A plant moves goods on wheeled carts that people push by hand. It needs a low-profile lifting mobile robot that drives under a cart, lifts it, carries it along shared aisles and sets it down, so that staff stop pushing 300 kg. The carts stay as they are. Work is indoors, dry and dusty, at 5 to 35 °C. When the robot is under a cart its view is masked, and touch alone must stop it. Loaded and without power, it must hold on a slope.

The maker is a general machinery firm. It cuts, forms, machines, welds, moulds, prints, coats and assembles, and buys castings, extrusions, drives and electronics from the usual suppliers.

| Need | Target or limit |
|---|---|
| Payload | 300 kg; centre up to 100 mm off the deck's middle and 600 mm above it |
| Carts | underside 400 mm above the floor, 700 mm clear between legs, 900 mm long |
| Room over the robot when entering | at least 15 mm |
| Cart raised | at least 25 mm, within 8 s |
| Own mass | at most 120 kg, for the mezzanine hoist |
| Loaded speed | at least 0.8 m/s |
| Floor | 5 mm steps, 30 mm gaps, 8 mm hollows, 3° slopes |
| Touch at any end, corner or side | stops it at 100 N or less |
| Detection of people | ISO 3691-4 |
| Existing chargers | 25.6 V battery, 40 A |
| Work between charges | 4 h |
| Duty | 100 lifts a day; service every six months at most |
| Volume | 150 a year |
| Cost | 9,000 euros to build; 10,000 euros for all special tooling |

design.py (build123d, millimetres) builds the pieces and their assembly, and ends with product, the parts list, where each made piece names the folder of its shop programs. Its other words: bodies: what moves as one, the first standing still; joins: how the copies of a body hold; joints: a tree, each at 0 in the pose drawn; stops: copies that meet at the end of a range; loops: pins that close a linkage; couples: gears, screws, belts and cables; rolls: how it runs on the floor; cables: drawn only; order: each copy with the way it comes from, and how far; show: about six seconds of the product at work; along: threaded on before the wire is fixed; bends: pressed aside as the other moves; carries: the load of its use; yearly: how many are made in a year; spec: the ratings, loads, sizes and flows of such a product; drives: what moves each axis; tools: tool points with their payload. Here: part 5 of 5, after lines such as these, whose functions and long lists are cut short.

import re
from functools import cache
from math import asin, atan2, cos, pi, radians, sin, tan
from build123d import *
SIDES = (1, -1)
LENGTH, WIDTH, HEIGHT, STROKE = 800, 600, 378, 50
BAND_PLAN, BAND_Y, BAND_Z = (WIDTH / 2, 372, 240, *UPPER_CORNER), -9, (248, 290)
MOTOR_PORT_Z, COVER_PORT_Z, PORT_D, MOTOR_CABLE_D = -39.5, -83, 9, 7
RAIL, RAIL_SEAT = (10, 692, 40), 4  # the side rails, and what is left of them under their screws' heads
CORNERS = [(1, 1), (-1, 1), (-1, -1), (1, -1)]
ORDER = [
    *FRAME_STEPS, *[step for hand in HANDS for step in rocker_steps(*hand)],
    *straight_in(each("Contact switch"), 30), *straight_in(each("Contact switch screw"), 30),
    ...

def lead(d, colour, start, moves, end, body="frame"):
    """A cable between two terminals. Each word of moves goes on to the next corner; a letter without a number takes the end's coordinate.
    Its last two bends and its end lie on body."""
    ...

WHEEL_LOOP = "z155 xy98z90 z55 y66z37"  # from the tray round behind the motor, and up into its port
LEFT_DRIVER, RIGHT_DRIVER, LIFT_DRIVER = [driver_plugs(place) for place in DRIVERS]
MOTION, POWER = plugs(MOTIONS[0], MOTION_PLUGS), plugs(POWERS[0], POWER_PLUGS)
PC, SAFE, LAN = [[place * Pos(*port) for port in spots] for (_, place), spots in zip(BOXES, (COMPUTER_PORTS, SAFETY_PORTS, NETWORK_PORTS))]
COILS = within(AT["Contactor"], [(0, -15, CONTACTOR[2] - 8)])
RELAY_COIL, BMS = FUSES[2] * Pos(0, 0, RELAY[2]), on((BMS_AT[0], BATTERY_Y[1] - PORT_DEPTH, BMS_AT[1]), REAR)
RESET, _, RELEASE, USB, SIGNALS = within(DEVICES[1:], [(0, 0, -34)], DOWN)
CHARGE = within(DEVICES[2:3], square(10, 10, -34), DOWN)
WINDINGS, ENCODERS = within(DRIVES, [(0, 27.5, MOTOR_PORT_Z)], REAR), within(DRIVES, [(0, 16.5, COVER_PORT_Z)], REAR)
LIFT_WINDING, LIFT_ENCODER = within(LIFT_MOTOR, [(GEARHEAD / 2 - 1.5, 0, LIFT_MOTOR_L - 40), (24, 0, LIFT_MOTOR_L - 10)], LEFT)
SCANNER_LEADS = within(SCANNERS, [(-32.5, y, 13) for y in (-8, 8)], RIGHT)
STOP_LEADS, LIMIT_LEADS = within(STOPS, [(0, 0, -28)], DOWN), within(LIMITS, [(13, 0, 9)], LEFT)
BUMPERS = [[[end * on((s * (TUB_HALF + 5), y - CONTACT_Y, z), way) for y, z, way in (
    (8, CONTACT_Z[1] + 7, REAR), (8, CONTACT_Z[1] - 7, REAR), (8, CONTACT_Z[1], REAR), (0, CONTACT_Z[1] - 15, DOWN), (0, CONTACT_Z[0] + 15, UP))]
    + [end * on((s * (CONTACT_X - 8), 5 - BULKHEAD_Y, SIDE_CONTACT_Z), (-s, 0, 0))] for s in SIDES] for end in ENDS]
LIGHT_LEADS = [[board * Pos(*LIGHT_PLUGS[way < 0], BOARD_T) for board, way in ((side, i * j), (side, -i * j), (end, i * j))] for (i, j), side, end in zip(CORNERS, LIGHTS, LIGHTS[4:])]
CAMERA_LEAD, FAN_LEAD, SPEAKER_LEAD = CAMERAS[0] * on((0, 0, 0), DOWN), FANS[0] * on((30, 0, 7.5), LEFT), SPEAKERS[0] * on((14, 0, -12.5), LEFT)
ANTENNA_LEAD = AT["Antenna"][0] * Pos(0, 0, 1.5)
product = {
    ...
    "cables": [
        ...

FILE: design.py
        # motors, brakes and encoders; those of the wheels hang in a wide loop that follows the rocker
        lead(MOTOR_CABLE_D, "orange", LEFT_DRIVER["motor"], f"y-10 xy10z210 y50 {WHEEL_LOOP}", WINDINGS[0], "left rocker"),
        lead(MOTOR_CABLE_D, "orange", RIGHT_DRIVER["motor"], f"y-10 y10z210 xy50 {WHEEL_LOOP}", WINDINGS[1], "right rocker"),
        lead(MOTOR_CABLE_D, "green", LEFT_DRIVER["feedback"], f"z205 x165y-80z230 x152.5y50 {WHEEL_LOOP}", ENCODERS[0], "left rocker"),
        lead(MOTOR_CABLE_D, "green", RIGHT_DRIVER["feedback"], f"z225 x-80y-25 x-152.5y50z205 {WHEEL_LOOP}", ENCODERS[1], "right rocker"),
        lead(MOTOR_CABLE_D, "orange", LIFT_DRIVER["motor"], "x z", LIFT_WINDING),
        lead(MOTOR_CABLE_D, "green", LIFT_DRIVER["feedback"], "z275 x60y135 xz", LIFT_ENCODER),
        # control supplies
        lead(4, "black", POWER["computer"], "z222 y-200 x-100 z125 xy", PC[0]),
        lead(3, "black", POWER["network"], "z220 y-90 x z170 y", LAN[2]),
        lead(3, "black", POWER["fan"], "z215 x-85y35 y-175 y-205z190 y x45 z", FAN_LEAD),
        lead(3, "black", POWER["front scanner"], "z220 x-80y-10 z195 y-330 yz", SCANNER_LEADS[0]),
        lead(3, "black", POWER["rear scanner"], "z220 x-140 y285 z175 y335 yz", SCANNER_LEADS[2]),
        lead(4, "black", POWER["safety"], "z230 x-60y-40 z165 xy", SAFE[0]),
        lead(4, "black", POWER["motion"], "z225 y-100 x y", MOTION["supply"]),
        # data
        lead(5, "blue", LAN[0], "z130 xy-150 y", PC[5]),
        lead(5, "blue", LAN[3], "z120 x100z145 y-290 yz", SCANNER_LEADS[1]),
        lead(5, "blue", LAN[1], "z170 x45y-30 z225 y215 y310z y", SCANNER_LEADS[3]),
        lead(4, "grey", PC[3], "z150 x-12y-200z175 z245 xy", MOTION["usb"]),  # steps aside for the front stop collar
        lead(4, "grey", PC[2], "z275 y-135 z305 x-240 y-290 z y-320 x", CAMERA_LEAD),
        lead(4, "grey", PC[1], "z240 y125 x-25y160 y345z175 xz", USB),
        lead(3, "black", PC[4], "z x", ANTENNA_LEAD),
        lead(6, "purple", MOTION["left"], "z225 x145y xz210", LEFT_DRIVER["bus"]),
        lead(6, "purple", MOTION["right"], "z225 xy", RIGHT_DRIVER["bus"]),
        lead(6, "purple", MOTION["lift"], "z225 xy", LIFT_DRIVER["bus"]),
        lead(3, "purple", MOTION["battery"], "z220 x y290 z170 y315 z", BMS),
        # lights, speaker, switches and signals
        lead(3, "white", MOTION["rear left"], "z300 x245 y285 z275 xy", LIGHT_LEADS[0][0]),
        lead(3, "white", MOTION["rear right"], "z215 x-60y-105 z305 x-220y-30 x-245 y290 z275 xy", LIGHT_LEADS[1][0]),
        lead(3, "white", MOTION["front right"], "z220 y-125 z300 x-250 y-290 z275 xy", LIGHT_LEADS[2][0]),
        lead(3, "white", MOTION["front left"], "z275 x85y-145 z300 x245 y-285 z275 xy", LIGHT_LEADS[3][0]),
        *[lead(3, "white", out, f"z277 x{i * 260}y{BAND_Y + j * 322} xy", onward) for (i, j), (_, out, onward) in zip(CORNERS, LIGHT_LEADS)],
        lead(3, "grey", MOTION["speaker"], "z215 y-205 x-140 z175 y x-170 x-195z", SPEAKER_LEAD),
        lead(3, "grey", MOTION["low limit"], "z325 x25 y z", LIMIT_LEADS[0]),
        lead(3, "grey", MOTION["high limit"], "z329 x25 y z", LIMIT_LEADS[1]),
        lead(5, "grey", MOTION["signals"], "z230 y-100 x-35 y245 xz195 y300 y355z", SIGNALS),

        # stop circuit
        lead(4, "yellow", SAFE[12], "z125 y-200z145 z275 y-140 z315 x-215 x-245y-145 y-285 z280 y-325z x", STOP_LEADS[0]),
        lead(4, "yellow", SAFE[4], "z170 y-35 x40 z305 x250 y290 z y318 x", STOP_LEADS[1]),
        lead(4, "yellow", SAFE[13], "z125 y-255 x z", BUMPERS[0][1][0]),
        lead(4, "yellow", BUMPERS[0][1][1], "y-300 y-280z125 x y-300z", BUMPERS[0][0][1]),
        lead(4, "yellow", SAFE[5], "z133 y-205 x-75y-275z105 x y-220z", BUMPERS[1][0][0]),
        lead(4, "yellow", BUMPERS[1][0][1], "y350 x-142 z193 x142 z x", BUMPERS[1][1][1]),
        *[lead(4, "yellow", upper, "", lower) for end in BUMPERS for *_, upper, lower, _ in end],
        *[lead(4, "yellow", upper, f"y{-e * 338} x{e * s * 245}z y", wing) for e, end in zip(SIDES, BUMPERS) for s, (_, _, upper, _, _, wing) in zip(SIDES, end)],
        lead(4, "green", LEFT_DRIVER["feedback"], "z240 x-10y-80 z150 xy", SAFE[11]),
        lead(4, "green", RIGHT_DRIVER["feedback"], "z228 x-52y-80 z148 xy", SAFE[8]),
        lead(3, "yellow", SAFE[6], "z155 x-30z170 y-50 z225 y240 y350z x", RESET),
        lead(3, "yellow", SAFE[7], "z170 y-40 x70z190 y165 y200z195 y350 z165 xz", RELEASE),
        lead(3, "yellow", SAFE[2], "z170 xy-35 z220 y290 z", CHARGE[2]),
        lead(4, "yellow", SAFE[3], "z125 y z95 x", COILS[0]),
        lead(4, "yellow", SAFE[1], "z125 xy", COILS[1]),
        lead(3, "yellow", SAFE[14], "z135 x35y x", PC[6]),
        lead(5, "yellow", SAFE[15], "z140 x20y-200 z225 xy", MOTION["safety"]),
    ],
    "order": ORDER,
    "show": [{"move": {"roll": 400}, "seconds": 1.5}, {"move": {"lift": STROKE}, "seconds": 2}, {"light": True, "move": {"roll": 900}, "seconds": 1.5},
             {"move": {"lift": 0}, "seconds": 2}],
    "spec": {"size": [WIDTH + 2 * RAIL[0], LENGTH, HEIGHT], "grams": 101000, "volts": 25.6},
}
